Hi, we need a full-size humanoid robot that runs. University and company labs want it for gait research and for road races against other robots, and they mend it themselves between events. We'd build 40 a year. It should stand about 1.8 m tall, have twenty driven axes in its legs and arms, and weigh 53.5 kg, so that two people can lift it. It carries no load and never has to grip anything.

When it runs it lands on one foot with about twice its own weight. It works at 48 V and draws 1,250 W on average, and has to run 0.65 hours on a charge. At the roadside a helper changes the battery in under a minute without tools. It runs outdoors on dry, dusty roads. Between runs it hangs from the lab's gantry by two M8 eye bolts. A button on the robot and a radio stop must each cut the drives, even if one contact has welded shut. It also finds its own way with kit that's already chosen: a spinning lidar 90 mm across and 60 high, which needs a clear view over the whole front half; a dome lidar 65 mm square and 62 high, which looks at the ground; and two satellite aerials, 38 x 36 x 28 mm, with nothing above them.

Aim for 45,000 euros a robot in parts and shop time, without the navigation kit. It'll be built by a machine shop with two fitters, and at this volume I won't pay for any single tool that costs more than about 2,000 euros.

## Design

**What a landing asks of one leg**

My mass tally comes first, because every torque follows from it. It gives about 61 kg, still to be weighed: 19 kg for the torso with pelvis, battery and mast, and 21 kg for each leg and arm together. That is over the 53.5 kg asked, so I size the joints for 61. Twice the weight is 2 x 61 x 9.81 = 1.2 kN on one foot.

The thigh is 390 mm long and the shin 450. I plan on 72 degrees of knee bend at mid-stance. The knee then lies 390 x 450 x sin 72 / 680 = 245 mm off the line from hip to ankle, so it must hold 1.2 kN x 0.245 m = 294 N m. The knee drive gives 330 at its peak. At toe-off the load moves forward on the foot, and the ankle needs more than 100 N m.

**Twenty drives, one layout**

Twenty finished actuators would put most of the cost outside our shop. I buy frameless motors, planetary gear sets and crossed-roller bearings, and we turn the housings from aluminium. One layout in four sizes covers every joint:

- 128 mm, 330 N m: hip roll, hip pitch and knee
- 96 mm, 120 N m: hip yaw, and shoulder pitch, where the driver limits it to 50
- 72 mm, 80 N m: ankles
- 56 mm, 33 N m: the other arm joints

Each drive carries its own driver board and reads both its rotor and its output. The alternative, drivers in the torso, would send three phase wires for each of sixteen motors through the joints. With the boards in the drives, one chain of supply and CAN runs down each limb.

**Keeping the leg light where it swings**

The hip turns in the order roll, yaw, pitch. If pitch came first, the roll and yaw drives, about 3.1 and 1.5 kg, would swing with every stride. In my order only the thigh and what hangs on it swing. The roll drive sits on the pelvis's rear plate. A 6002 bearing in the front plate carries the cradle's other end, so the leg is held on both sides. Roll and pitch can tilt the yaw drive's bearing together, so I limit both to 220 N m: √(220² + 220²) = 311 N m, against a static rating of 670.

A knee drive on the knee axis would be simplest, but 3.1 kg at 390 mm from the hip adds 0.47 kg m² to the swing. At 140 mm it adds 0.06. So the drive sits there, and a crank, a link and a lever on the shin carry its torque down as a parallelogram with 50 mm arms. Crank and lever stand 17.5 degrees forward of upright when the leg is straight. This shares the poor leverage equally between the two ends of the 145 degree range. In mid-range the link pulls 330 / 0.05 = 6.6 kN. At either end it would pull 22 kN, so the driver tapers its current there to hold 12. The link bows 9.5 mm forward to pass the knee's hub. At 12 kN its 12 x 25 section sees 40 MPa of pull and 91 of bending, and its eyes, with 4 mm of wall on each side of the needle cup, average 125 MPa. 7075 yields near 500, so it can take that once. The eyes' edges see two to three times their average, so their fatigue life must be worked out, then tested.

The link's pins and the knee shaft are hardened, ground 100Cr6, because the needles run directly on them. The thigh is a milled box in two halves with crank and link inside. Two polyurethane pads in it stop the knee just outside its range.

**Two motors that share the ankle**

One 72 mm drive directly on each ankle axis would leave pitch with 80 N m. At 1.2 kN that holds a load only 67 mm ahead of the ankle. I put both drives in the shin, 88 and 170 mm below the knee, and let each push a rod to the heel. Moving together they pitch the foot, and moving oppositely they roll it. At the least leverage the pair gives 2 x 80 x 0.85 = 136 N m in pitch or 62 in roll, which the two motions share. The longer rod, 12 mm thick and 352 mm between balls, buckles at about 5.7 kN and carries 80 / 0.056 = 1.4 kN with the crank square to it, and about 2 kN at the ends of travel.

In the arms each drive sits on its own axis, since 33 N m needs only the small size. The hands hold nothing, so each is one rigid piece.

**Torso, battery and mast**

864 Wh at 1,250 W lasts 0.69 h. The battery is a drawer low in the torso with a strap handle, held by a spring plunger on each side. Its connector has guide pins and a floating insert, so pushing the drawer home also plugs it in.

The frame is laser-cut sheet. The side plates are 4 mm 5052, which folds well, and shelf and top plate are flat 6061. Two M8 clinch nuts under the side plates' top flanges take the eye bolts.

A closed head would blind the spinning lidar. It stands on an open deck instead, and three 9 mm posts behind it carry the crown, from which the dome lidar hangs looking down. Each post hides about 10 degrees, all in the rear half. The aerials sit on the stepped ends of a bar behind the shoulders.

The power board has two relays in series, each on its own stop channel with its own contact in the button and in the radio receiver. If one welds, the other still opens.

**What 40 robots a year allow**

The tool limit rules out die casting and injection moulds. Most loaded metal is milled or turned from 7075. Covers are sintered PA12, 2.2 mm thick on the torso, which needs no tool and allows the curved shapes. Only soles and cable gaskets are moulded, in plain two-plate moulds, each still to be quoted against the 2,000 euros.

**Building and mending**

The fitters build each drive on the bench, then the pelvis with roll and yaw drives, then the legs. Frame, mast and arms follow, with each harness laid once its ends are in place, then the remaining covers, and the battery last. Leg cables are clipped on both sides of each joint that they cross, so no plug takes the flexing. At the knee the cable runs through the hollow shaft. Drives change as units, but to reach the knee drive's output screws the thigh has to be opened.

**Against the brief**

What must change below isn't in the model yet; the shorted windings, the straps and the pricing hold up its release.

- Height: met, 143 + 390 + 450 + 75 + 728 = 1,786 mm from sole to crown.
- Twenty axes: met, 2 x (6 + 4).
- Mass: missed, about 61 kg against 53.5. Three people should lift it, or the gantry. Getting 7.5 kg out takes smaller drives, which would weaken the landing, so I ask the buyer: will 61 kg do?
- Landing at twice the weight: the knee has the torque at the planned bend, but not much deeper. Its drive is rated at only 110 N m, so the rms torque over a stride must be worked out against that, or it may overheat. Hip pitch holds the load up to 220 / 1.2 = 183 mm ahead of or behind its axis, so the foot must be near under the hip when the full load comes. The ankle has it up to 136 / 1.2 = 113 mm ahead of its axis if roll needs none, but the sole reaches 173, so a landing on the toe tip is missed. The gait must keep the load within 113 mm, and closer when roll takes its share. The structure's strength is to be tested.
- 0.65 h at 1,250 W: to be tested. The 6% in hand needs a new battery that is run almost flat. A worn one would miss, so the pack needs cells of 5 Ah instead of 4.5: 48 x 4 x 5 = 960 Wh, or 0.77 h. It must be replaced once it holds less than 0.65 x 1,250 / 960 = 85% of that. At 61 kg the draw may rise to 1,250 x 61 / 53.5 = 1,425 W, which leaves a new pack 0.67 h, but one worn to 96% just under 0.65. So the draw must be measured, and the pack enlarged if it is that high.
- Battery change in a minute: no tools needed; time, with hooking on and tightening the straps, to be tested.
- Gantry: two M8 threads, met; the flanges' strength in a lift is to be tested.
- Stops: two independent channels; to be tested.
- Navigation kit: a wholly clear front view is missed, since in a run each hand briefly swings up to the spinning lidar's height, so the elbows must bend less at the front of the swing, by an angle to be worked out; nothing above the aerials, met. The mast beside them hides a strip of sky up to about 58 degrees high, so reception is to be tested, and the aerials raised if it is poor. The spinning lidar stands right under the dome lidar and hides the ground within at least 45 / 60 x 1.74 = 1.3 m when the robot stands, so the dome lidar must hang further forward; the ground view is then to be tested.
- Dry, dusty roads: all drives have shaft seals, those of the legs and of shoulder pitch also have gaskets, and boards are varnished. Torso and plugs are open, so rain stops a run. Dust is to be tested.
- 45,000 euros: not costed; parts and shop hours must be priced before release. The shared drive layout, the sheet frame and the untooled covers serve it.
- 40 a year with two fitters: not shown. That is 800 drives, so the first robot's build must be timed.

There are no brakes, so the robot collapses when power is cut, even for a new battery. Each driver board must then short its motor's windings, on charge that it keeps for this, so that the legs sink more slowly, which is to be tested. Whenever someone is within its fall, slack straps must catch it by the eye bolts, at the roadside from a wheeled frame, and the flanges must be tested for that jerk. The straps must be hooked on with a pole from beyond its fall, and pulled tight before the battery is changed.

The controller must enforce two other limits. The ankle has its full roll only from toe 30 degrees up to 20 down; beyond that as little as 5 degrees is left, of which the planned stride uses 4. An arm that swings back past level must roll outward to clear the aerial.

design.py (build123d, millimetres) builds the pieces and their assembly, and ends with product, the parts list, where each made piece names the folder of its shop programs. Part 1 of 5:

FILE: design.py
"""Running humanoid, 1.8 m, twenty axes. Each link's frame has X to the robot's left, Y to its back and Z up, limb hanging straight."""
import math
from collections import defaultdict
from contextlib import contextmanager
from dataclasses import dataclass
from functools import cache

from build123d import *

# Skeleton
PELVIS_HEIGHT, LEAN, SWAY = 881.4, 3, -1
HIP_X, HIP_DROP, LEG_X = 70, 143, 50
THIGH, SHIN = 390, 450
SHOULDER, SHOULDER_TILT = (198, -5, 454), 10
UPPER_ARM, FOREARM = 280, 220
LEFT, RIGHT = 1, -1

# Angle from the straight stance (left, right), and the range from there
POSE = {"hip roll": (0, 3), "hip yaw": (8, -3), "hip pitch": (-12, 60), "knee": (57, 52), "ankle pitch": (26, 3), "ankle roll": (-4, -3),
        "shoulder pitch": (54, -55), "shoulder roll": (8, 27), "arm twist": (-3, 6), "elbow": (80, 70)}
RANGE = {"hip roll": (-25, 25), "hip yaw": (-30, 30), "hip pitch": (-45, 100), "knee": (0, 145), "ankle pitch": (-45, 30), "ankle roll": (-30, 30),
         "shoulder pitch": (-120, 120), "shoulder roll": (-10, 120), "arm twist": (-90, 90), "elbow": (0, 130)}
# The ankle has its whole roll from toe 30 up to 20 down; beyond that the controller narrows it, to 5 at the least

# Fits and screws; every screw that goes into metal gets medium thread lock, but for those in inserts
PRESS, SLIP, BOND, LEAD_IN, DOWEL_SEAT, DOWEL_SLIP = 0.04, 0.04, 0.06, 0.4, 3.98, 4.05
RETAINED, CLOCK_SEAT = 0.03, 1.98  # gap for retaining compound; bore for a 2 mm dowel
CLEARANCE = {2: 2.3, 2.5: 2.9, 3: 3.4, 4: 4.5, 5: 5.5, 6: 6.6}
PITCH = {2: 0.4, 2.5: 0.45, 3: 0.5, 4: 0.7, 5: 0.8, 6: 1, 8: 1.25, 10: 1.5}
COUNTERBORE = {2: 4.3, 2.5: 5, 3: 6.2, 4: 7.5, 5: 9, 6: 10.5}
CAP_HEAD = {2: (3.8, 1.5), 2.5: (4.5, 2), 3: (5.5, 2.5), 4: (7, 3), 5: (8.5, 4), 6: (10, 5), 8: (13, 6)}  # head, key
BUTTON_HEAD = {2.5: (4.7, 1.3, 1.5), 3: (5.7, 1.65, 2), 4: (7.6, 2.2, 2.5), 5: (9.5, 2.75, 3)}  # head, height, key
BEARING = {"6700": (10, 15, 4), "6802": (15, 24, 5), "6002": (15, 32, 9), "GE12C": (12, 22, 7)}  # bore, outside, width of the outer ring
SPHERE_D, SPHERE_PROUD = 18, 1.5  # the GE12C's inner ring


@dataclass(unsafe_hash=True)
class Drive:
    """One size of joint drive. Z is its axis: the mounting face at 0, the output above, the body below. Its inside is"""
    name: str
    d: float
    nose: float  # output face over mounting face
    spigot: float  # centres the case in its bracket
    pilot: float  # centres the link on the output
    mount: tuple  # screws: count, circle, thread, length
    output: tuple
    tie: tuple
    dowel: float
    seat: float  # what the link leaves under the heads of the output screws
    seal: tuple  # bore, outside, width
    roller: tuple
    gear: tuple
    lug: tuple  # on the ring gear: width, thickness, circle
    stator: tuple
    magnet: float  # wall of the magnet ring
    bearing: str
    sun: float  # shank
    board: float
    board_holes: tuple
    phase_pins: tuple  # pitch, distance from the axis, diameter
    pins: int  # contacts for each pole of the supply
    ratio: int
    rated: float
    peak: float
    speed: float
    lift: float = 0  # seal and bearing lie so much further forward, the seal within the spigot
    clamp: tuple = ()  # class 12.9 screws through the lugs: thread, length; without them the tie screws clamp the output bearing
    branch: int = 0  # columns of contacts in the outlet for a fused branch

    def __post_init__(self):
        self.ball = BEARING[self.bearing]
        self.compact = self.d < 80  # its sockets stand upright; those of the others lie at the rim
        self.headroom = 3.3 if self.compact else 12  # over the board
        self.z_roller = self.lift - self.seal[2] - 0.5
        self.z_gear = self.z_roller - self.roller[2]
        self.z_plate = self.z_gear - CARRIER_T + self.lift
        self.z_hub = self.z_gear + self.roller[2] / 2
        self.z_wall = self.z_gear - self.gear[2] - (CLAMP_GAP if self.clamp else 0)
        self.z_split = self.z_wall - 1.5
        self.z_stator = self.z_wall - self.ball[2] - 1.5
        self.z_shield = self.z_stator - self.stator[2] - 1.5
        self.z_cover = self.z_shield - 1.5
        self.z_back = self.z_cover - 1
        self.z_board = self.z_back - BOARD_GAP
        self.z_tie = self.z_board - BOARD_T - 2.2
        self.z_end = self.z_board - BOARD_T - self.headroom - COVER_T


BOARD_GAP, BOARD_T, COVER_T, CARRIER_T, ENCODER_ROD, ENCODER_RING, AIR_GAP = 4.5, 1.6, 1.6, 4, 3, 18, 0.4
GAP_PAD, PAD_GAP, ROD_SLEEVE, SUN_SEAT = 1.5, 1.2, (4.5, 6), 7  # the thermal pad is squeezed by a fifth
CLAMP_GAP, CASE_WALL, NOTCH_WALL, COVER_BEVEL = 0.3, 1.5, 1.2, 8  # left open beside what is clamped; round the pockets; behind the tie screws' heads; on the two larger covers
LARGE = Drive("Large", 128, 10, 98, 36, (6, 114, 5, 12), (6, 54, 6, 35), (6, 121, 3, 45), 6, 4.7, (78, 90, 4.5), (70, 100, 13), (92, 102, 21), (8.4, 7, 110), (92, 115, 22), 4,
              "6802", 10, 110, ((40, 26), (-40, 26), (-40, -26), (40, -26)), (13, 49, 2), 4, 20, 110, 330, 720, clamp=(4, 16), branch=2)
MEDIUM = Drive("Medium", 96, 9, 70, 24, (6, 88, 4, 12), (6, 38, 5, 35), (6, 90.4, 3, 40), 5, 6.7, (55, 62, 4.5), (50, 80, 13), (74, 82, 14), (5.4, 4, 87), (66, 84, 16), 3,
               "6802", 10, 82, ((28, 22), (-28, 22), (-28, -22), (28, -22)), (13, 35, 2), 4, 20, 40, 120, 720, lift=1, clamp=(2.5, 10), branch=1)
ANKLE = Drive("Ankle", 72, 8, 52, 10, (6, 64, 4, 10), (4, 22, 5, 25), (4, 67.3, 2.5, 40), 4, 2.7, (40, 47, 4), (30, 55, 10), (50, 57, 16), (6, 6, 62), (46, 62, 16), 2.5,
              "6802", 10, 60, ((20, 16), (-20, 16), (-20, -16), (20, -16)), (8, 26, 1.2), 3, 30, 27, 80, 540, lift=1)
SMALL = Drive("Small", 56, 7, 41, 9, (4, 49, 3, 8), (4, 18.5, 4, 20), (4, 51.3, 2, 35), 3, 2.7, (32, 38, 2.5), (25, 41, 8), (38, 43, 12.5), (5, 5, 47), (34, 47, 15), 2.5,
              "6700", 6, 46, ((15.5, 12.5), (-15.5, 12.5), (-14, -13), (14, -13)), (8, 19, 1.2), 2, 25, 11, 33, 540, lift=1.5)
# N m at the drivers' current limit. Hip roll and pitch together tilt the yaw drive's bearing with 311; its static rating is 670
HIP_PEAK, SHOULDER_PEAK = 220, 50
SOCKET_PITCH, SOCKET_PEG, SOCKET_H = 4.2, 6.6, 11.8  # Mini-Fit Jr: between pins, from the mouth to the pegs, height
NANO_PITCH, NANO_W = 2.5, 8.9  # Nano-Fit: between pins, and across the rows
GASKET_T, GASKET_BITE, GASKET_LIP = 2, 0.25, 1  # the gap that it fills round a socket; its squeeze at each face; how far it reaches under the cover

# Pelvis and hip
DECK_X, DECK_BACK, DECK_Z, SKIRT_Z = 97, 74.5, (66, 78), 52
FRONT_PLATE, REAR_PLATE = (-82, -71), (64, 73)
YAW_FACE, CRADLE_RIM, CRADLE_EAR = -50, -34, 54
PITCH_FACE, HIP_RING, IDLER_LAND, IDLER_EYE = 71, 71, 12, 28

# Thigh and knee
THIGH_PART, THIGH_IN, THIGH_OUT, THIGH_WALL, SKIN_T = 19, 28, 70, 3, 0.5
KNEE_DRIVE, KNEE_CRANK, KNEE_CRANK_ANGLE = 140, 50, 17.5  # crank and lever stand that far forward of upright when the leg is straight
# At peak torque the link pulls with 6.6 kN in mid-range and with 22 kN at either end; the driver tapers its current there, to 12 kN
LINK_T, LINK_W, LINK_BOW, LINK_EYE, CRANK_CHEEK = 12, 25, 9.5, 15, -15
LINK_NEEDLE, KNEE_NEEDLE, THRUST_T = (16, 22, 12), (20, 26, 12), 1  # full-complement drawn cups: bore, outside, width
CUP_FIT, RACE_FIT, PIN_FIT = -0.026, -0.004, -0.03  # R6 seat in light metal; h5 raceway; the bore that a raceway is pressed into
PIN_SEAT, KNEE_SEAT = LINK_NEEDLE[0] + PIN_FIT, KNEE_NEEDLE[0] + PIN_FIT
CIRCLIP_T, CIRCLIP_GROOVE, CIRCLIP_ROOM = 1, (15.2, 1.1), 24  # DIN 471 16 x 1: its groove's diameter and width, and the room to open it
PIN_END, PIN_PLAY = 2.5, 0.1  # from the cheek to the lever pin's end, and to its groove
STOP_PAD, STOP_GAP, LINK_STOP = (30, 25, 6), 0.5, (-4.5, -277)  # the knee's buffers: sizes; gap to the shin at the end of the range; seat of the one behind the link
HIP_CAP, KNEE_CAP, KNEE_SLEEVE, KNEE_CAP_SCREWS, THIGH_SINK = 133, 50, 33, 44, 3.3
STOP_SCREW = (5, -268)
THIGH_SCREWS = ((-60, -89), (-77, -200), (-77, -290), (55.5, -108), (38, -207), STOP_SCREW)
THIGH_DOWELS = ((-77, -250), (21.5, -237))
SIDE_WINDOWS = (((-68, -190), (-24, -213), (-66, -240)), ((-22, -224), (-28, -274), (-64, -251)), ((-13, -216), (22, -212), (-19, -272)), ((-68, -260), (-34, -283), (-66, -304)),
                ((-66, -38), (-32, -68), (-66, -80)))
FRONT_WINDOWS = (((48, 12), (48, -34), (61, -34), (59, 12)), ((37, -50), (63, -50), (37, -86)), ((64, -62), (64, -104), (35, -104)), ((36, -114), (64, -114), (62, -156)),
                 ((33, -126), (58, -170), (27, -182)), ((27, -194), (58, -184), (48, -214), (27, -238)))
THIGH_POCKETS = ((((-70, -211), (24, -211), (12, -243), (-70, -243)), 43), (((-70, -228), (14, -228), (-16, -272), (-70, -272)), 33),
                 (((-70, -256), (-8, -256), (-24, -304), (-70, -304)), 23))  # behind the lattice
INNER_WINDOWS = (((-58, -196), (-18, -212), (-20, -250), (-56, -238)), ((-54, -258), (-22, -266), (-30, -298), (-50, -290)))

# Shin, ankle and foot
SHIN_X, FORK_IN, FORK_OUT, FORK_ARCH = 15, 19, 30, 52
ANKLE_DRIVES, ANKLE_FACE = ((1, 7, -88), (-1, 0, -170)), 25  # side of the crank, y, z
SHIN_CABLE, SHIN_CHANNEL = (-25, -127), ((17, -22, -47, -35), (23, -211, -270, -32), (23, -211, -325, -26), (23, -211, -382, -20))  # the channels in the back: width, ends and floor of each step
ANKLE_CRANK, ANKLE_CRANK_ANGLE, CRANK_T = 56, 9, 8
CALF_R, CALF_FLAT, CRANK_SWEEP = ANKLE.d / 2 + 8, 24, ANKLE_CRANK + 12  # the shin round its drives; the flat on its back; the room that the thigh leaves the upper crank
HEEL, LUG_IN, LUG_OUT, LUG_R, CROSS_BORE = (56, 20), 20, 31, 16, 10
ROD_D, ROD_THREAD, ROD_END_NECK, ROD_NUT, BALL_D, BALL_W = 12, 8, 26, 4, 20, 22
BALL_SEAT, CRANK_BOSS = (16, 3), 3  # diameter and thickness; the boss lengthens the crank's thread
BALL_OUT, HEEL_BALL = BALL_SEAT[1] + BALL_W / 2, LUG_R + BALL_W / 2
FOOT_TOP, FOOT_T, TOE_BEND, TOE_SPRING = -40, 3, -70, 10
KEEL_W, KEEL_T, KEEL_Y = 26, 17, (-140, -52, 40, 78)  # the rib under the foot plate: width, depth with the plate, ends of its two slopes
SHOE_ROWS = ((-173, -13, 5, -32, -17), (-166, -24, 16, -41, -16), (-150, -38, 30, -51, -20), (-120, -50, 44, -63, -26), (-85, -55, 52, -72, -33), (-45, -52, 53, -75, -37),
             (-5, -40, 48, -75, -36), (35, -37, 44, -75, -32), (72, -40, 41, -75, -28), (98, -34, 35, -73, -36), (113, -24, 25, -71, -49), (122, -9, 10, -68, -58))  # y, x0, x1, z0, z1
SHOE_BULGE = 0.3  # height of its widest line, as a share

# Torso
FRAME_X, FRAME_T, FRAME_TOP, TOP_T, BEND_R = 97, 4, 500, 5, 4
SHOULDER_FACE = 114  # from the shoulder's centre to the pitch drive
SHELF_Z, BULKHEAD_Z, BULKHEAD_Y, BULKHEAD_T = (196, 204), (221, 358), 8, 3
WAIST_SEAM, SIDE_SEAM, CHEST_SEAM, BACK_SEAM, SEAM, SHELL_T = 194, 375, -60, 72, 0.6, 2.2
BAY_ROWS = ((78, 105, 94, -86, -85, 85), (194, 107, 96, -88, -87, 91))  # z, half width, half width of the front, front, corner, back
CHEST_ROWS = ((194, 107, 74, -89, -86, 91), (246, 109, 64, -98, -82, 93), (299, 111, 58, -106, -78, 95), (351, 112, 55, -110, -75, 96), (403, 108, 58, -109, -74, 96),
              (456, 99, 64, -101, -73, 94), (508, 87, 66, -78, -67, 88))
BATTERY_X, BATTERY_Y, BATTERY_Z, CATCH = 95, (-80, 56), (80, 191), (-58, 136)
PAD, LOWER_PAD, UPPER_PAD, BEACON = (70, 25), (105.6, 28, 157), (110.6, 24, 321), (109.9, 16, 294)
POWER_BOARD, POWER_BOARD_Z, STANDOFF, LEG_FUSES = (180, 120), 290, 8, (28, -27)

# Mast
MAST_Y, NECK_D, MAST_DECK, MAST_DECK_D = 8, 80, 564, 120
POST_D, POST_R, POST_ANGLES, POST_TOP = 9, 54, (25, 90, 155), 680
BAND_D, BAND_Z, CROWN_D, CROWN_TOP, MAST_CABLES = 123, (683, 692), 131, 728, (57, 123)
STOP_HOLE = 16.2  # for a 16 mm stop button
AERIAL, AERIAL_H, BAR_T = (160, 128), 28, 3  # an arm that swings back past level must be rolled out to pass it

# Arm
ROLL_FACE, TWIST_FACE, ELBOW_FACE = -24, -66, 25
ARM_D, FOREARM_D, TUBE_T, ARM_SHELL_T = 60, 50, 1.5, 1.8
ARM_TUBE, FOREARM_TUBE, PLUG = (-67, -220), (-61, -216), 14
BARREL_R, ELBOW_R = 37, 33
CHEEK_T, POST_HALF, POST_BLEND = 9.5, 10, 4.2  # the forearm bracket's cheek; half the width of it and of the elbow bracket's post; the inside corners of both

X, Y, Z = Vector(1, 0, 0), Vector(0, 1, 0), Vector(0, 0, 1)
CUT, KEEP = Mode.SUBTRACT, Mode.INTERSECT
DOWN = (Align.CENTER, Align.CENTER, Align.MAX)


# Sketches and features

def polar(r, angle):
    return r * math.cos(math.radians(angle)), r * math.sin(math.radians(angle))


def spot(point, out=Z, across=None):
    """A place whose Z points along out."""
    return Plane(origin=point, x_dir=across, z_dir=out).location


def circle_of(count, d, z=0, start=None, at=Location()):
    start = 180 / count if start is None else start
    return [at * Pos(*polar(d / 2, start + 360 * k / count), z) for k in range(count)]


def radial(count, d, z, start=0):
    return [spot((*polar(d / 2, a), z), (*polar(1, a), 0)) for a in (start + 360 * k / count for k in range(count))]


def flipped(places):
    return [p * Rot(180, 0, 0) for p in places]


def outline(corners, radius=0):
    """A sketch through corners (u, v) or (u, v, size): a size over 0 is a radius, under 0 a chamfer."""
    ends = []
    for k, c in enumerate(corners):
        here, size = Vector(c[:2]), c[2] if len(c) > 2 else radius
        a, b = ((Vector(corners[(k + i) % len(corners)][:2]) - here).normalized() for i in (-1, 1))
        half = math.radians(a.get_angle(b)) / 2
        back = size / math.tan(half) if size > 0 else -size
        ends.append((here + a * back, here + (a + b).normalized() * (size / math.sin(half) - size) if size > 0 else None, here + b * back))
    return closed(ends)


def wrap(circles):
    """A sketch drawn like a belt round circles (u, v, radius), counter-clockwise; a radius under 0 is a hollow."""
    normals = []
    for a, b in zip(circles, [*circles[1:], circles[0]]):
        span = Vector(b[:2]) - Vector(a[:2])
        normals.append(math.degrees(math.atan2(span.Y, span.X) - math.acos((a[2] - b[2]) / span.length)))
    ends = []
    for k, (u, v, r) in enumerate(circles):
        a, b = normals[k - 1], normals[k]
        middle = a + (b - a) % 360 / 2 if r > 0 else a - (a - b) % 360 / 2
        first, mid, last = (Vector(u, v) + Vector(polar(r, t)) for t in (a, middle, b))
        ends.append((first, mid if r else None, last))
    return closed(ends)


def closed(ends):
    edges = []
    for k, (first, mid, last) in enumerate(ends):
        if (first - ends[k - 1][2]).length > 1e-6:
            edges.append(Edge.make_line(ends[k - 1][2], first))
        if (last - first).length > 1e-6:
            edges.append(Edge.make_line(first, last) if mid is None else Edge.make_three_point_arc(first, mid, last))
    face = Face(Wire(edges))
    return face if face.normal_at().Z > 0 else -face


def both_sides(half):
    return [*half, *((-c[0], *c[1:]) for c in reversed(half))]


def oblong(u0, u1, v0, v1, radius=0):
    return outline([(u0, v0), (u1, v0), (u1, v1), (u0, v1)], radius)


def disc(d, u=0, v=0):
    return Face(Wire.make_circle(d / 2, Plane((u, v, 0))))


def prism(sketches, axis, a, b, mode=Mode.ADD):
    """Extrudes from a to b along "x" (sketch in y, z), "y" (x, z) or "z" (x, y)."""
    plane, way = {"x": (Plane.YZ, X), "y": (Plane.XZ, Y), "z": (Plane.XY, Z)}[axis]
    faces = [Pos(way * a) * plane.location * f for s in (sketches if isinstance(sketches, list) else [sketches]) for f in s.faces()]
    return extrude(faces, amount=abs(b - a), dir=way * math.copysign(1, b - a), mode=mode)


def turned(profile, at=Location(), mode=Mode.ADD):
    """Revolves corners (diameter, z) or (diameter, z, size) about Z."""
    return revolve(at * Plane.XZ.location * outline([(c[0] / 2, *c[1:]) for c in profile]), Axis.Z.located(at), mode=mode)


def holes(places, d, depth, mode=CUT):
    with Locations(*places):
        Cylinder(d / 2, depth, align=DOWN, mode=mode)


def tapped(places, thread, reach):
    """Blind threads for screws that reach so far in."""
    holes(places, thread, math.ceil(reach + 3.5 * PITCH[thread]))


def dowel_holes(places, d, depth):
    for at in places:
        turned([(0, 0), (d, 0), (d, -depth), (0, -depth - 0.3 * d)], at, CUT)


def screw_holes(places, thread, depth, sunk=0, head=None):
    """Clearance holes under the heads, and counterbores over them."""
    holes(places, CLEARANCE[thread], depth)
    if sunk:
        holes(flipped(places), head or COUNTERBORE[thread], sunk)


def seat(at, d, depth):
    """A bore with its lead-in."""
    turned([(0, 0), (d + 2 * LEAD_IN, 0), (d, -LEAD_IN), (d, -depth), (0, -depth)], at, CUT)


def ring(bore, d, z0, z1, edge=0):
    with BuildPart() as p:
        turned([(bore, z0, -edge), (d, z0, -edge), (d, z1, -edge), (bore, z1, -edge)] if bore else [(0, z0), (d, z0, -edge), (d, z1, -edge), (0, z1)])
    return p.part


def other_hand(piece):
    with BuildPart() as p:
        mirror(piece, about=Plane.YZ)
    return p.part


def portion(whole, sketch, axis):
    """What lies of a skin within an outline."""
    with BuildPart() as p:
        add(whole)
        prism(sketch, axis, -800, 800, KEEP)
        add(p.solids().sort_by(SortBy.VOLUME)[-1], mode=Mode.REPLACE)
    return p.part


def allowance(angle, radius, t):
    return math.radians(abs(angle)) * (radius + (0.38 if radius <= t else 0.5) * t)


def folded(flat, t, bends, at):
    """Sheet from its blank: bends (y of the middle, angle, radius) lie along x and fold up, or down if negative; what lies before the first stays at its place."""
    with BuildPart() as p:
        start = -1000
        for y, angle, radius in [*bends, (1000, 0, 0)]:
            half = allowance(angle, radius, t) / 2
            extrude([at * f for f in (flat & oblong(-1000, 1000, start, y - half)).faces()], amount=t, dir=Plane(at).z_dir)
            if angle:
                span = (flat & oblong(-1000, 1000, y - half, y + half)).bounding_box()
                hinge = Pos(0, y - half, t + radius if angle > 0 else -radius)
                revolve(at * Pos(0, y - half) * Plane.XZ.location * oblong(span.min.X, span.max.X, 0, t), (Axis.X if angle > 0 else -Axis.X).located(at * hinge), abs(angle))
                at, start = at * hinge * Rot(angle, 0, 0) * Pos(0, -y - half, -hinge.position.Z), y + half
    return p.part


# The faces that brackets and links offer to a drive

def mount_screws(s, at, under=None):
    return circle_of(*s.mount[:2], under or s.nose - 1.2 - s.mount[2], at=at)


def output_screws(s, at, under=None):
    return circle_of(*s.output[:2], s.nose + (under or s.seat), at=at)


def case_seat(s, at):
    seat(at * Rot(180, 0, 0), s.spigot, s.nose - 1)
    screw_holes(mount_screws(s, at), s.mount[2], s.nose - 1.2 - s.mount[2], s.mount[2] + 0.2)


def output_seat(s, at, t, sunk=True, head=None):
    seat(at * Pos(0, 0, s.nose) * Rot(180, 0, 0), s.pilot, t)
    screw_holes(output_screws(s, at, None if sunk else t), s.output[2], s.seat if sunk else t, sunk * (t - s.seat), head)
    holes(circle_of(2, s.output[1], s.nose + t, 0, at), s.dowel + 0.1, t)


# Drives

def tie_screws(s):
    return flipped(circle_of(*s.tie[:2], s.z_tie))


def rib_width(s):
    return s.lug[0] + 1.6


def lug_places(s):
    """On the lugs' rear faces, X pointing outward. Screwed lugs stand at the ring's front, one on each side of each rib of the gear case; plain ones at its rear, between the tie screws."""
    w, t, d = s.lug
    if not s.clamp:
        return flipped([Rot(0, 0, 360 * k / s.tie[0]) * Pos(d / 2, 0, s.z_wall) for k in range(s.tie[0])])
    aside = (rib_width(s) + w) / 2
    return flipped([Rot(0, 0, 360 * (k + 0.5) / s.tie[0]) * Pos(math.sqrt(d * d / 4 - aside ** 2), i * aside, s.z_gear - t) for k in range(s.tie[0]) for i in (1, -1)])


def lugs(s, play=0):
    r = (s.lug[0] - play) / 2
    tongue = wrap([(0, 0, r), (-s.lug[0] + 1, r, 0), (-s.lug[0] + 1, -r, 0)])
    return [Pos(0, 0, -at.position.Z) * at * Rot(180, 0, 0) * tongue for at in lug_places(s)]


def board_place(s):
    return Pos(0, 0, s.z_board) * Rot(180, 0, 0)


def board_thread(s):
    return 2 if s.compact else 2.5


def socket_mouth(s):
    """From the axis to the mouths of the two sockets."""
    return s.board / 2 - (4 + s.pins * NANO_PITCH / 2 if s.compact else 3)


def socket_nets(s):
    """By pin, for the inlet and the outlet. An outlet at the rim also has a branch with a fuse of its own, for the thinner cables."""
    rows = lambda more: ["+48V"] * s.pins + more + ["CANH"] + ["GND"] * s.pins + more + ["CANL"]
    return rows([]), rows(["BRANCH48V"] * s.branch)


def socket_outline(s, k, grow):
    """The inlet (k = 1) or the outlet (-1) from behind, as far as the cover leaves it bare; at the rim, with the way of its plug."""
    x, columns = socket_mouth(s), len(socket_nets(s)[k < 0]) // 2
    if s.compact:
        u, v = (columns * NANO_PITCH + 1) / 2 + grow, NANO_W / 2 + grow
        return oblong(k * x - u, k * x + u, -v, v, max(0, grow + 0.1))
    v = (columns * SOCKET_PITCH + 1.2) / 2 + grow
    return oblong(k * (x - 4 - grow), k * s.d, -v, v, max(0, grow + 0.1))


def clocking_dowels(s):
    """One stands in the stator's keyway and one in the end shield, so that the stator's pins find the board."""
    return spot((s.stator[1] / 2 - 1.5, 0, s.z_stator - s.stator[2] / 2), X), spot((-s.tie[1] / 2, 0, s.z_shield + 4.6), -Z)


def pad_outline(s):
    """Under the six MOSFETs, on the board."""
    pitch, y, d = s.phase_pins
    return -1.5 * pitch, 1.5 * pitch, y - d - 1.5 - 0.6 * pitch, y - d - 1.5


def stator_pins(s):
    """Three phases and the winding's thermistor: x, y on the board, and diameter."""
    pitch, y, d = s.phase_pins
    return [(-pitch, y, d), (0, y, d), (pitch, y, d), (-1.5, -y - 1, 0.6), (1.5, -y - 1, 0.6)]


def wall_pockets(s, rib, r):
    """They thin a case's wall from within, and leave a rib at each tie screw; r rounds their corners."""
    half, out, inner = 180 / s.tie[0], s.d / 2 - CASE_WALL, s.roller[0] / 2
    corner, foot = half - math.degrees(math.asin((rib / 2 + r) / (out - r))), half - math.degrees(math.asin(rib / 2 / inner))
    rounds = [[Vector(polar(out - r, k * corner)) + Vector(polar(r, k * a)) for a in (half + 90, half + 45, corner)] for k in (-1, 1)]
    pocket = closed([(Vector(polar(inner, foot)), None, Vector(polar(inner, -foot))), rounds[0], (rounds[0][2], Vector(out, 0), rounds[1][2]), rounds[1][::-1]])
    return [Rot(0, 0, 2 * half * k) * pocket for k in range(s.tie[0])]


def gear_case(s):
    with BuildPart() as p:
        end, floor = s.z_split + (0 if s.clamp else 0.2), s.z_gear + CLAMP_GAP  # the ring gear clamps the output bearing
        shoulder = round(0.27 * s.roller[0] + 0.73 * s.roller[1])  # bears on the outer ring only
        relief = [(shoulder, s.z_roller), (shoulder, s.z_roller + 0.8), (s.seal[1], s.z_roller + 0.8)] if shoulder > s.seal[1] + 3 else [(s.seal[1], s.z_roller)]
        turned([(s.seal[1], 1.5, -0.3), (s.spigot - SLIP, 1.5, -0.3), (s.spigot - SLIP, 0), (s.d, 0, -0.5), (s.d, end, -0.3), (s.gear[1], end, -LEAD_IN),
                (s.gear[1], floor), (s.roller[1], floor, -0.3), (s.roller[1], s.z_roller), *relief])
        tapped(circle_of(*s.mount[:2]), s.mount[2], s.mount[3] - s.nose + 1.2 + s.mount[2])
        tapped(flipped(circle_of(*s.tie[:2], end)), s.tie[2], s.z_tie + s.tie[3] - end)
        if s.clamp:  # the ribs centre the ring gear and key its lugs
            prism(wall_pockets(s, rib_width(s), s.lug[0] / 2), "z", end, floor, CUT)
            tapped([at * Pos(0, 0, -s.lug[1] - CLAMP_GAP) for at in lug_places(s)], s.clamp[0], s.clamp[1] - s.lug[1] - CLAMP_GAP)
        else:  # keyways
            prism(lugs(s), "z", end, s.z_wall + s.lug[1] + CLAMP_GAP, CUT)
        if s is LARGE:  # lightening holes
            holes([spot((*polar(56.5, 60 * k + a), floor), -Z) for k in range(6) for a in (-10, 0, 10)], 8.5, -floor - 4)
    return p.part


def motor_case(s):
    with BuildPart() as p:
        lip, step = s.ball[1] - 2, s.stator[1] - 2
        turned([(lip, s.z_wall), (s.gear[1] - SLIP, s.z_wall, -0.3), (s.gear[1] - SLIP, s.z_split), (s.d, s.z_split, -0.3), (s.d, s.z_shield, -0.3), (s.stator[1], s.z_shield, -0.3),
                (s.stator[1], s.z_stator), (step, s.z_stator), (step, s.z_stator + 0.5), (s.ball[1] + RETAINED, s.z_stator + 0.5, -0.3), (s.ball[1] + RETAINED, s.z_wall - 0.8), (lip, s.z_wall - 0.8)])
        holes(circle_of(*s.tie[:2], s.z_split), CLEARANCE[s.tie[2]], s.z_split - s.z_shield)
        key, peg = clocking_dowels(s)
        holes([key * Pos(0, 0, 10)], CLOCK_SEAT, 10)
        dowel_holes([peg * Pos(0, 0, 4.6)], CLOCK_SEAT, 5.5)
        if s is not SMALL:  # lightening holes in the wall
            d = (s.d - s.stator[1]) / 2 - 1.8
            taken = [q.position for q in circle_of(*s.tie[:2], s.z_split) + circle_of(2, s.tie[1], s.z_split, 0)]
            wall = circle_of(56 if s is LARGE else 48, (s.d + s.stator[1]) / 2, s.z_split, 0)
            holes([at for at in wall if min((at.position - q).length for q in taken) > d], d, s.z_split - s.z_shield - 1)
        if not s.compact:  # leaves six ribs on the end wall
            u = s.gear[0] / 2 - 6.5
            pocket = wrap([(21, 0, 5.5), *((*polar(u, k * (30 - math.degrees(7 / u))), 5.5) for k in (-1, 0, 1))])
            prism([Rot(0, 0, 30 + 60 * k) * pocket for k in range(6)], "z", s.z_wall - 4, s.z_wall, CUT)
    return p.part


def rotor_bore(s):
    return s.stator[0] - 2 * AIR_GAP - 2 * s.magnet


def rotor_shaft(s):
    """The sun's shank passes free through the front journal, and is pressed into the drum behind it."""
    with BuildPart() as p:
        journal, shoulder, drum, tail, bore = s.ball[0] + 0.005, s.ball[0] + 1.6, rotor_bore(s) - BOND, 8 - BOND, ROD_SLEEVE[0] + 0.1
        z_front, z_rear, z_tail = s.z_stator - 1, s.z_back + 1 + s.ball[2], s.z_back - 0.5
        z_drum, z_sun = z_front - s.stator[2] / 2, z_front - SUN_SEAT - 1.5
        turned([(s.sun + 0.5, s.z_wall - 0.5, -0.3), (journal, s.z_wall - 0.5, -0.3), (journal, s.z_stator + 0.5), (shoulder, s.z_stator + 0.5), (shoulder, s.z_stator - 0.2),
                (drum + 2, s.z_stator - 0.2), (drum + 2, z_front), (drum, z_front), (drum, z_drum, -LEAD_IN), (shoulder, z_drum), (shoulder, z_rear), (journal, z_rear),
                (journal, z_tail, -0.3), (tail, z_tail), (tail, z_tail - 2, -0.3), (bore, z_tail - 2), (bore, z_sun), (s.sun, z_sun), (s.sun, z_front), (s.sun + 0.5, z_front)])
        if s is not SMALL:
            holes(circle_of(6, round((drum + shoulder) / 2), s.z_stator), min(round((drum - shoulder) / 2 - 4), 22), s.stator[2])  # leaves six spokes
    return p.part


def end_shield(s):
    with BuildPart() as p:
        lip, hub, step, z_hub = s.ball[1] - 2, s.ball[1] + 5, s.stator[1] - SLIP, s.z_back + 1 + s.ball[2]
        turned([(s.ball[1] + RETAINED, z_hub, -0.3), (hub, z_hub), (hub, s.z_shield + 1), (step, s.z_shield + 1, -0.3), (step, s.z_shield), (s.d, s.z_shield), (s.d, s.z_cover),
                (step, s.z_cover), (step, s.z_back, -0.3), (lip, s.z_back), (lip, s.z_back + 0.85), (s.ball[1] + RETAINED, s.z_back + 0.85)])
        posts = [board_place(s) * Pos(x, y) for x, y in s.board_holes]
        x0, x1, y0, y1 = pad_outline(s)
        ends = [(x, y, board_thread(s) + 0.25) for x, y in s.board_holes[:2]] if s is SMALL else []
        land = wrap([(x0, y0, 0), (x1, y0, 0), *ends[:1], (x1, y1, 0), (x0, y1, 0), *ends[1:]][len(ends):])
        extrude(board_place(s) * Pos(0, 0, -PAD_GAP) * land, amount=PAD_GAP - BOARD_GAP)  # presses the thermal pad against the board
        holes(posts, 2 * board_thread(s) + 0.5, BOARD_GAP, Mode.ADD)
        holes(posts, board_thread(s), BOARD_GAP + 3.5)
        holes([board_place(s) * Pos(x, y) for x, y, d in stator_pins(s)[:3]], s.phase_pins[2] + 2.2, 10)
        holes([board_place(s) * Pos(0, stator_pins(s)[3][1])], 4.8, 10)
        holes(circle_of(*s.tie[:2], s.z_shield), CLEARANCE[s.tie[2]], 2)
        holes([Pos(-s.tie[1] / 2, 0, s.z_shield)], 2.1, 2)
    return p.part


def output_flange(s):
    with BuildPart() as p:
        turned([(0, s.nose + 2), (s.pilot - SLIP, s.nose + 2, -LEAD_IN), (s.pilot - SLIP, s.nose), (s.seal[0], s.nose, -0.5), (s.seal[0], s.z_roller, -0.3),
                (s.roller[0] + 0.01, s.z_roller), (s.roller[0] + 0.01, s.z_hub + 0.2, -0.3), (0, s.z_hub + 0.2)])
        floor = s.z_hub + 0.2 if s.compact else s.nose - 5
        if not s.compact:
            holes([Pos(0, 0, floor)], s.pilot, 30)
            holes([at for k, at in enumerate(circle_of(6, s.output[1] - 1, s.nose - 2, 0)) if k % 3], round(0.23 * s.output[1]), 30)
        seat(spot((0, 0, floor), -Z), ENCODER_ROD + 0.05, s.nose + 0.5 - floor)  # the encoder rod stands on its floor, which sets the magnet's gap
        holes(circle_of(*s.output[:2], s.nose), CLEARANCE[s.output[2]], 30)
        holes(circle_of(2, s.output[1], s.nose, 0), s.dowel, 30)
    return p.part


def tie_notch(s):
    return CAP_HEAD[s.tie[2]][0] + 0.5


def cover_outside(s):
    panel = round(0.6 * s.d)
    face = [(s.d, s.z_end, -3), (0, s.z_end)] if s.compact else [(s.d, s.z_end, -COVER_BEVEL), (panel + 1, s.z_end), (panel, s.z_end + 0.4), (0, s.z_end + 0.4)]
    return [(0, s.z_cover), (s.d, s.z_cover, -0.3), *face]


def cover_bore(s):
    """Over the board the bore steps in, to leave a wall behind the notches for the tie screws' heads."""
    return s.tie[1] - tie_notch(s) - 2 * NOTCH_WALL


def rear_cover(s):
    with BuildPart() as p:
        z_roof, z_step = s.z_end + COVER_T, s.z_tie + NOTCH_WALL
        turned(cover_outside(s))
        turned([(0, z_roof), (cover_bore(s), z_roof, 0 if s.compact else -1.5), (cover_bore(s), z_step), (s.stator[1], z_step), (s.stator[1], s.z_cover - 0.3),
                (s.stator[1] + 0.6, s.z_cover), (0, s.z_cover)], mode=CUT)
        if not s.compact:  # none at the sockets
            prism([pocket for k, pocket in enumerate(wall_pockets(s, tie_notch(s) + 2 * NOTCH_WALL, 3.2)) if k % 3], "z", s.z_cover, s.z_end + COVER_BEVEL, CUT)
        holes(tie_screws(s), CLEARANCE[s.tie[2]], 20)
        r = tie_notch(s) / 2
        prism([Rot(0, 0, 360 * (k + 0.5) / s.tie[0]) * wrap([(s.tie[1] / 2, 0, r), (s.d, 0, r)]) for k in range(s.tie[0])], "z", s.z_end, s.z_tie, CUT)
        prism([socket_outline(s, k, GASKET_T) for k in (1, -1)], "z", s.z_end, s.z_board - BOARD_T * s.compact, CUT)
    return p.part


def socket_gasket(s, k):
    """Stands on the board and closes the cover round a socket; its lip keeps it captive under the cover's roof. The small drives need none: they lie inside the arms."""
    with BuildPart() as p:
        top, bare = s.z_board - BOARD_T, socket_outline(s, k, -GASKET_BITE)
        socket = bare if s.compact else Pos(-10 * k, 0) * bare
        prism((socket_outline(s, k, GASKET_T + GASKET_LIP) & disc(cover_bore(s) - 3.4)) - socket, "z", top, s.z_end + COVER_T + 0.2)
        prism(socket_outline(s, k, GASKET_T + GASKET_BITE), "z", top if s.compact else s.z_board + GASKET_BITE, s.z_end)
        turned(cover_outside(s), mode=KEEP)
        prism(disc(s.board - 2 * GASKET_BITE), "z", s.z_cover, top, CUT)
        prism(bare, "z", top, s.z_end, CUT)
        prism(socket, "z", top, top - SOCKET_H + GASKET_BITE, CUT)
    return p.part


def under_gasket_parting(s, k):
    """Its mould parts on the face that stands on the board; the upper half forms the socket's room, and shuts on the lower one at about 4 degrees."""
    with BuildPart() as p:
        top = s.z_board - BOARD_T
        prism(disc(2 * s.d), "z", top - 50, top)
        if not s.compact:
            x, d, low = socket_mouth(s) - 4 - GASKET_T, s.board - 2 * GASKET_BITE, top - SOCKET_H + GASKET_BITE
            with BuildPart(mode=CUT):
                prism(Pos(-10 * k, 0) * socket_outline(s, k, -GASKET_BITE), "z", top, low)
                prism(outline([(k * (x - GASKET_LIP), top), (k * d, top), (k * d, low), (k * (x - GASKET_BITE), low)]), "y", -d, d, KEEP)
                turned([(0, top), (d, top), (d - 1.6, low), (0, low)], mode=KEEP)
    return p.part


def encoder_rod(s):
    """Brings the output's angle back through sun and rotor to the board; the sleeve that centres its magnet runs in the rotor's tail."""
    return ring(0, ENCODER_ROD, s.z_back - 0.5, s.nose + 0.5)


def driver_board(s):
    with BuildPart() as p:
        prism(disc(s.board), "z", 0, BOARD_T)
        holes([Pos(x, y, BOARD_T) for x, y in s.board_holes], board_thread(s) + 0.2, BOARD_T)
        for x, y, d in stator_pins(s):
            holes([Pos(x, y, BOARD_T)], d + 0.3, BOARD_T)
        if not s.compact:  # the sockets' pegs
            holes([Pos(k * (socket_mouth(s) - SOCKET_PEG), i * (len(nets) - 2) * SOCKET_PITCH / 4, BOARD_T) for k, nets in zip((1, -1), socket_nets(s)) for i in (1, -1)], 3, BOARD_T)
    return p.part


def thermal_pad(s):
    with BuildPart() as p:
        prism(oblong(*pad_outline(s)), "z", -PAD_GAP, GAP_PAD - PAD_GAP)
    return p.part


def shaft_seal(s):
    with BuildPart() as p:
        bore, d, w = s.seal
        turned([(d, 0), (d, -w), (d - 1.6, -w), (d - 1.6, -0.8), (bore + 2, -0.8), (bore + 1.4, -w + 0.5), (bore, -w + 0.5), (bore + 0.8, 0)], Pos(0, 0, s.lift))
    return p.part


def roller_outer_ring(s):
    return ring((s.roller[0] + s.roller[1]) / 2 + 0.05, s.roller[1], s.z_gear, s.z_roller, 0.4)


def roller_inner_ring(s):
    return ring(s.roller[0], (s.roller[0] + s.roller[1]) / 2 - 0.05, s.z_gear, s.z_roller, 0.4)


def ring_gear(s):
    """The fit only centres it: the flanks of its lugs carry the torque, warm or cold."""
    with BuildPart() as p:
        z = lug_places(s)[0].position.Z
        add(ring(s.gear[0], s.gear[1] + PRESS, s.z_gear - s.gear[2], s.z_gear, 0.3))
        prism(lugs(s, SLIP), "z", z, z + s.lug[1])
        holes([Pos(0, 0, s.z_gear)], s.gear[0], s.gear[2])
        if s.clamp:
            screw_holes(lug_places(s), s.clamp[0], s.lug[1])
    return p.part


def planet_carrier(s):
    """Both stages' planets and carriers, with the output hub and its two dowels; teeth are left plain."""
    with BuildPart() as p:
        sun, count, z_plate = s.gear[0] / 4, 4 if s.compact else 3, s.z_plate
        planet, width = (s.gear[0] - sun) / 2, (z_plate - s.z_wall - 3) / 2
        turned([(5, s.z_hub), (s.roller[0] + 0.01, s.z_hub, -0.3), (s.roller[0] + 0.01, s.z_gear), (s.seal[0], s.z_gear), (s.seal[0], z_plate), (5, z_plate)])
        holes(circle_of(count, sun + planet, z_plate, 0), planet / 3, 2 * width + 2, Mode.ADD)
        for z in (z_plate - 1, z_plate - 2 - width):
            holes(circle_of(count, sun + planet, z, 0), planet - 0.4, width, Mode.ADD)
        for at in circle_of(2, s.output[1], 0, 0):
            turned([(0, s.z_hub), (s.dowel + 0.02, s.z_hub), (s.dowel + 0.02, s.nose + s.dowel, -0.4), (0, s.nose + s.dowel)], at)
        holes(circle_of(*s.output[:2], s.z_hub), s.output[2], s.z_hub - z_plate)
    return p.part


def sun_pinion(s):
    with BuildPart() as p:
        top, end = (s.z_plate + s.z_wall) / 2, s.z_stator - 1 - SUN_SEAT
        turned([(3.6, top), (s.gear[0] / 4, top, -0.4), (s.gear[0] / 4, s.z_wall + 0.5), (s.sun + 3, s.z_wall + 0.5), (s.sun + 3, s.z_wall - 0.5), (s.sun + PRESS, s.z_wall - 0.5),
                (s.sun + PRESS, end, -0.4), (3.6, end)])
    return p.part


def stator(s):
    with BuildPart() as p:
        bore, d, length = s.stator
        add(ring(bore, d - BOND, s.z_stator - length, s.z_stator, 0.4))
        prism(oblong(d / 2 - 1.7, d, -1.02, 1.02), "z", s.z_stator - length, s.z_stator, CUT)
        for x, y, pin in stator_pins(s):
            holes([Pos(x, -y, s.z_stator - length)], pin, s.z_stator - length - s.z_board + BOARD_T + 0.8, Mode.ADD)
    return p.part


def magnet_ring(s):
    return ring(rotor_bore(s), s.stator[0] - 2 * AIR_GAP, s.z_stator - s.stator[2] + 0.5, s.z_stator - 1, 0.3)


def make_large_gear_case():
    return gear_case(LARGE)


def make_large_output_flange():
    return output_flange(LARGE)


def make_large_motor_case():
    return motor_case(LARGE)


def make_large_rotor_shaft():
    return rotor_shaft(LARGE)


def make_large_end_shield():
    return end_shield(LARGE)


def make_large_encoder_rod():
    return encoder_rod(LARGE)


def make_large_driver_board():
    return driver_board(LARGE)


def make_large_rear_cover():
    return rear_cover(LARGE)


def make_large_inlet_gasket():
    return socket_gasket(LARGE, 1)


def make_large_outlet_gasket():
    return socket_gasket(LARGE, -1)


def make_medium_gear_case():
    return gear_case(MEDIUM)


def make_medium_output_flange():
    return output_flange(MEDIUM)


def make_medium_motor_case():
    return motor_case(MEDIUM)


def make_medium_rotor_shaft():
    return rotor_shaft(MEDIUM)


def make_medium_end_shield():
    return end_shield(MEDIUM)


def make_medium_encoder_rod():
    return encoder_rod(MEDIUM)


def make_medium_driver_board():
    return driver_board(MEDIUM)


def make_medium_rear_cover():
    return rear_cover(MEDIUM)


def make_medium_inlet_gasket():
    return socket_gasket(MEDIUM, 1)


def make_medium_outlet_gasket():
    return socket_gasket(MEDIUM, -1)


def make_ankle_gear_case():
    return gear_case(ANKLE)


def make_ankle_output_flange():
    return output_flange(ANKLE)


def make_ankle_motor_case():
    return motor_case(ANKLE)


def make_ankle_rotor_shaft():
    return rotor_shaft(ANKLE)


def make_ankle_end_shield():
    return end_shield(ANKLE)


def make_ankle_encoder_rod():
    return encoder_rod(ANKLE)


def make_ankle_driver_board():
    return driver_board(ANKLE)


def make_ankle_rear_cover():
    return rear_cover(ANKLE)


def make_ankle_gasket():
    return socket_gasket(ANKLE, 1)


def make_small_gear_case():
    return gear_case(SMALL)


def make_small_output_flange():
    return output_flange(SMALL)


def make_small_motor_case():
    return motor_case(SMALL)


def make_small_rotor_shaft():
    return rotor_shaft(SMALL)


def make_small_end_shield():
    return end_shield(SMALL)


def make_small_encoder_rod():
    return encoder_rod(SMALL)


def make_small_driver_board():
    return driver_board(SMALL)


def make_small_rear_cover():
    return rear_cover(SMALL)


# Pelvis and hips

ROLL_OUTPUT = spot((0, REAR_PLATE[1], 0), -Y, Z)
ROLL_DRIVE = ROLL_OUTPUT * Rot(0, 0, 60)
YAW_DRIVE = spot((0, 0, YAW_FACE), -Z, X)
PITCH_DRIVE = spot((PITCH_FACE, 0, -HIP_DROP), X, (0, *polar(1, 120)))
IDLER, IDLER_SEAT = spot((0, FRONT_PLATE[0] + 2, 0), -Y), spot((0, FRONT_PLATE[1], 0), Y)
DECK_SCREWS = [spot((x, sum(ys) / 2, DECK_Z[1] - 6)) for ys in (FRONT_PLATE, REAR_PLATE) for x in (-82, -28, 28, 82)]
DECK_DOWELS = [spot((x, sum(ys) / 2, DECK_Z[0])) for ys in (FRONT_PLATE, REAR_PLATE) for x in (-55, 55)]
DECK_CLIP = spot((10, DECK_BACK, sum(DECK_Z) / 2), Y, X)  # cable clips
HIP_CLIP = Rot(0, -30, 0) * spot((LARGE.d / 2 + 1, sum(REAR_PLATE) / 2, 0), X, -Z)
CRADLE_CLIPS = [spot((k * 36, CRADLE_EAR + 4.5, -5), X * k, -Y) for k in (1, -1)]
BRACKET_CLIP = spot((-34, 0, YAW_FACE - MEDIUM.nose - 5), (-13, 0, -40), (-40, 0, 13)) * Pos(-7.5, 0)
BAND_W, BAND_END = 11, -74
BAND_CLIP = spot((-92, 0, BAND_END), -Z, (*polar(1, -60), 0))
SKIRT_SCREWS = [(y, 62) for y in (-52, -4, 44)]


def on_flanks(points, x):
    return [spot((k * x, y, z), X * k) for k in (LEFT, RIGHT) for y, z in points]


def left_and_right(at):
    point, out = at.position, Plane(at).z_dir
    return [spot((k * point.X, point.Y, point.Z), (k * out.X, out.Y, out.Z)) for k in (LEFT, RIGHT)]


def pelvis_top_holes():
    tapped([p * Pos(0, 0, -6) for p in DECK_SCREWS], 5, 10)
    dowel_holes(DECK_DOWELS, DOWEL_SEAT, 8)


def make_pelvis_deck():
    with BuildPart() as p:
        prism(oblong(-DECK_X, DECK_X, FRONT_PLATE[0], DECK_BACK, 2), "z", *DECK_Z)
        prism([oblong(k * (DECK_X - 12), k * DECK_X, y - 9, y + 9) for k in (1, -1) for y, _ in SKIRT_SCREWS], "z", SKIRT_Z + 3, DECK_Z[0])
        prism([oblong(x - 26, x + 26, y - 32, y + 32, 9) for x in (-56, 0, 56) for y in (-37.5, 30.5)], "z", DECK_Z[0], DECK_Z[1] - 2.5, CUT)
        screw_holes(DECK_SCREWS, 5, 6, 6)
        holes(flipped(DECK_DOWELS), DOWEL_SLIP, 12)
        holes(on_flanks(SKIRT_SCREWS, DECK_X), 5, 12)
        tapped(left_and_right(DECK_CLIP), 3, 6)
    return p.part


def make_pelvis_rear_plate():
    with BuildPart() as p:
        r = LARGE.d / 2 + 1
        prism(wrap([(-HIP_X, 0, r), (0, -52, -12), (HIP_X, 0, r), (DECK_X, DECK_Z[0], 0), (-DECK_X, DECK_Z[0], 0)]), "y", *REAR_PLATE)
        for k in (LEFT, RIGHT):
            case_seat(LARGE, Pos(k * HIP_X, 0) * ROLL_OUTPUT)
        tapped(left_and_right(Pos(HIP_X, 0) * HIP_CLIP), 3, 6)
        pelvis_top_holes()
    return p.part


def bearing_pocket(at, name, depth):
    """Seat for a bearing whose outer face lies at the place, 2 below the surface."""
    bore, d, w = BEARING[name]
    seat(at * Pos(0, 0, 2), d + RETAINED, w + 2)
    holes([at], d - 3.5, depth)


def make_pelvis_front_plate():
    with BuildPart() as p:
        prism(wrap([(-HIP_X, -4, DECK_X - HIP_X), (0, 8, -16), (HIP_X, -4, DECK_X - HIP_X), (DECK_X, DECK_Z[0], 0), (-DECK_X, DECK_Z[0], 0)]), "y", *FRONT_PLATE)
        prism([outline([(k * 12, 46), (k * 88, 46), (k * 88, 22), (k * 30, 22)], 5.5) for k in (1, -1)], "y", FRONT_PLATE[0] + 4, FRONT_PLATE[1], CUT)
        _, d, w = BEARING["6002"]
        for at in left_and_right(Pos(HIP_X, 0) * IDLER_SEAT):  # a 6002-2RS goes in from behind, up to a lip
            seat(at, d + RETAINED, w)
            holes([at], IDLER_EYE, FRONT_PLATE[1] - FRONT_PLATE[0])
        pelvis_top_holes()
    return p.part


def make_hip_cradle():
    with BuildPart() as p:
        back, front, floor = REAR_PLATE[1] - LARGE.nose, FRONT_PLATE[1] + 1, YAW_FACE - MEDIUM.nose + 1
        prism(wrap([(-24, front, 0), (24, front, 0), (0, 0, 53), (36, back, 0), (-36, back, 0), (0, 0, 53)]), "z", floor, CRADLE_RIM)
        prism(wrap([(-36, CRADLE_RIM, 0), (36, CRADLE_RIM, 0), (0, 0, 36)]), "y", CRADLE_EAR, back)
        prism(wrap([(-24, CRADLE_RIM, 0), (24, CRADLE_RIM, 0), (0, -8, 24)]), "y", front, -CRADLE_EAR)
        holes([Pos(0, 0, CRADLE_RIM)], MEDIUM.d + 1, CRADLE_RIM - YAW_FACE)
        case_seat(MEDIUM, YAW_DRIVE)
        output_seat(LARGE, ROLL_OUTPUT, back - CRADLE_EAR, sunk=False)
        seat(spot((0, front, 0), -Y), IDLER_LAND, -front - CRADLE_EAR)
        prism(oblong(-17.5, 17.5, -52, -13, 8.5), "y", front, -CRADLE_EAR, CUT)  # passes the driver
        holes(CRADLE_CLIPS, 3, 8)
    return p.part


def make_hip_bracket():
    with BuildPart() as p:
        top, out = YAW_FACE - MEDIUM.nose, PITCH_FACE + LARGE.nose - 1
        # A collar round the pitch drive grows into two gussets, which carry the roll moment round the corner
        prism(wrap([(0, -HIP_DROP, HIP_RING - 2), (34, top, 0), (-34, top, 0)]) - disc(LARGE.d + 1.2, 0, -HIP_DROP), "x", 15, PITCH_FACE)
        prism(outline([(15, top), (15, top - 18), (22, top - 18, 11), (PITCH_FACE - 14, 14 - HIP_DROP, 60), (PITCH_FACE - 8, -HIP_DROP - HIP_RING), (PITCH_FACE, -HIP_DROP - HIP_RING), (PITCH_FACE, top)]), "y", -HIP_RING, HIP_RING, KEEP)
        prism(wrap([(0, 0, 34), (out, -34, 0), (out, 34, 0)]), "z", top - 18, top)
        prism(wrap([(0, -HIP_DROP, HIP_RING), (34, top, 0), (-34, top, 0)]), "x", PITCH_FACE, out)
        prism([oblong(36, 100, y - 7, y + 7, 5.5) for y in (-20, 0, 20)], "z", top - 8, top, CUT)  # leaves four ribs
        prism(outline([(-34, top - 18), (6, top - 18), (-34, top - 5)]), "y", -HIP_RING, HIP_RING, CUT)  # room to draw the pitch drive's plug
        output_seat(MEDIUM, YAW_DRIVE, 21, head=11.5)
        case_seat(LARGE, PITCH_DRIVE)
        holes([BRACKET_CLIP], 3, 10)
    return p.part


def make_cable_band():
    """Bonded round the pitch drive; its arm carries the knee cable's clip"""
    with BuildPart() as p:
        x = BAND_CLIP.position.X
        prism([disc(LARGE.d + 3.2), wrap([(x, 0, 5), (-60, -12, 0), (-60, 12, 0)])], "z", BAND_END, BAND_END + BAND_W)
        prism(disc(LARGE.d + 0.4), "z", BAND_END, BAND_END + BAND_W, CUT)
        holes([BAND_CLIP], 4, 7)
    return p.part

def headed_pin(d, journal, land, length, thread):
    """Its journal slips through a bearing and is set in retaining compound; the thinner land is pressed into the piece behind, up to the shoulder. The thread takes a puller."""
    with BuildPart() as p:
        turned([(thread, 1.5), (d + 3, 1.5, -0.3), (d + 3, 0), (d - RETAINED, 0), (d - RETAINED, -journal, -0.2), (land + PRESS, -journal), (land + PRESS, -length, -0.6), (thread, -length)])
    return p.part


def make_idler_pin():
    return headed_pin(15, 10, IDLER_LAND, 25, 6)


def make_ankle_pin():
    return headed_pin(12, 11, CROSS_BORE, 24, 5)


# Thighs and knees

HIP_OUTPUT = spot((PITCH_FACE - LEG_X, 0, 0), X, Z)
HIP_PLATE = PITCH_FACE - LEG_X + LARGE.nose
KNEE_DRIVE_AT = spot((THIGH_IN, 0, -KNEE_DRIVE), -X, (0, *polar(1, 30)))
KNEE_OUTPUT = spot((THIGH_IN, 0, 0), -X, Y)
KNEE_LEVER = polar(KNEE_CRANK, 90 + KNEE_CRANK_ANGLE)
THIGH_CLIP = Rot(-math.degrees(math.asin(3 / KNEE_DRIVE)), 0, 0) * spot((40, 72, -109), Y, Z)
KNEE_CLIP = spot((THIGH_IN, -40, -328), X, Y)
FOLDED_SHIN = Pos(0, -THIGH) * Rot(0, 0, RANGE["knee"][1])  # lays the shin's side view on the thigh's
FOLD_STOP = (ANKLE_DRIVES[0][1] + CALF_R + STOP_GAP + STOP_PAD[2], ANKLE_DRIVES[0][2] - CALF_FLAT / 2)  # faces the flat on the folded shin
KNEE_STOPS = [Pos(0, 0, -THIGH) * Rot(RANGE["knee"][1], 0, 0) * spot((0, *FOLD_STOP), -Y, X), spot((0, *LINK_STOP), -Y, X)]
HIP_CAP_SCREWS = circle_of(3, 104, HIP_PLATE + 15, 0, spot((0, 0, 0), X, -Z))


def knee_cap_screws(k):
    return circle_of(3, KNEE_CAP_SCREWS, 1.5, 0, spot((k * THIGH_IN, 0, -THIGH), X * k, -Z))


def thigh_outline(hip, grow=0):
    """The thigh from the side, with or without the lobe round the hip."""
    top = [(0, -KNEE_DRIVE, 69), (0, 0, 72), (-22, -170, 60)] if hip else [(0, -KNEE_DRIVE, 69), (-46, -104, 26), (-22, -170, 60)]
    return wrap([(u, v, r + grow) for u, v, r in [*top, (-2, -305, 80), (-24, -378, 26), (0, -THIGH, 27), (56, -312, -60)]])


def thigh_crown(grow=0):
    """The outer half from the front."""
    return outline([(THIGH_PART, 80), (48 + grow, 80), (THIGH_OUT + grow, 10, 150), (THIGH_OUT + grow, -185, 120), (THIGH_IN + grow, -305, 100), (THIGH_IN + grow, -430), (THIGH_PART, -430)])


def hip_relief():
    """Where the hip bracket swings."""
    return wrap([(0, 0, HIP_RING + 3), (-95, -20, 32)])


def knee_bore(k):
    seat(spot((k * THIGH_IN, 0, -THIGH), X * k), KNEE_SLEEVE, THIGH_IN - THIGH_PART)
    holes([q * Pos(0, 0, -1.5) for q in knee_cap_screws(k)], 2.5, THIGH_IN - THIGH_PART)


@cache
def make_left_outer_thigh():
    with BuildPart() as p:
        prism(thigh_outline(True), "x", THIGH_PART, THIGH_OUT + 1)
        prism(thigh_crown(), "y", -100, 100, KEEP)
        prism(hip_relief(), "x", THIGH_PART, HIP_PLATE, CUT)
        prism(disc(HIP_CAP + 1), "x", HIP_PLATE + 11, THIGH_OUT, CUT)
        prism(disc(LARGE.d + 2, 0, -KNEE_DRIVE), "x", THIGH_IN, THIGH_OUT, CUT)
        prism([outline(w, 4.2) for w in SIDE_WINDOWS[:4]], "x", THIGH_PART, THIGH_OUT, CUT)
        prism([outline(w, 4.2) for w in (SIDE_WINDOWS[4], ((64, -42), (32, -69), (64, -96)))], "x", HIP_PLATE + 6, THIGH_OUT, CUT)
        prism([outline(w, 3.2) for w in FRONT_WINDOWS], "y", -90, -56, CUT)
        for corners, floor in THIGH_POCKETS:
            prism(outline(corners, 6.5), "x", THIGH_PART, floor, CUT)
        prism(FOLDED_SHIN * disc(2 * CRANK_SWEEP, *ANKLE_DRIVES[0][1:]), "x", THIGH_IN, THIGH_OUT, CUT)  # these two pass the ankle's crank and rod when the knee is folded
        prism(wrap([(24, -280, 26), (88, -178, 26), (58, -222, 26)]), "x", 35, THIGH_OUT, CUT)
        holes(circle_of(6, 101, HIP_PLATE + 11, at=spot((0, 0, 0), X, Z)), 30, 11)
        output_seat(LARGE, HIP_OUTPUT, 11)
        tapped([THIGH_CLIP], 3, 6)
        holes([KNEE_CLIP], 3, THIGH_IN - THIGH_PART)
        case_seat(LARGE, KNEE_DRIVE_AT)
        knee_bore(1)
        holes([q * Pos(0, 0, -4) for q in HIP_CAP_SCREWS], 3, 11)
        holes([spot((THIGH_PART, y, z), -X) for y, z in THIGH_SCREWS], 4, 8.5)
        holes([spot((THIGH_IN, *STOP_SCREW), X)], 4, THIGH_IN - THIGH_PART)
        holes([spot((THIGH_PART, y, z), -X) for y, z in THIGH_DOWELS], DOWEL_SEAT, 8)
    return p.part


def vent_arcs(u, v, radii, width):
    """Rings of three curved slots."""
    slots = []
    for r in radii:
        gap = math.degrees((width / 2 + 1.2) / r)
        for start in (30, 150, 270):
            a, b = start + gap, start + 120 - gap
            at = lambda radius, angle: Vector(u, v) + Vector(polar(radius, angle))
            slots.append(closed([(at(r + width / 2, a), at(r + width / 2, start + 60), at(r + width / 2, b)), (at(r + width / 2, b), at(r, b) + Vector(polar(width / 2, b + 90)), at(r - width / 2, b)),
                                 (at(r - width / 2, b), at(r - width / 2, start + 60), at(r - width / 2, a)), (at(r - width / 2, a), at(r, a) + Vector(polar(width / 2, a - 90)), at(r + width / 2, a))]))
    return slots


def knee_arch():
    return wrap([(-THIGH_PART, -440, 0), (THIGH_PART + 4, -440, 0), (THIGH_PART + 4, -325, 0), (-1, -343, 18)])
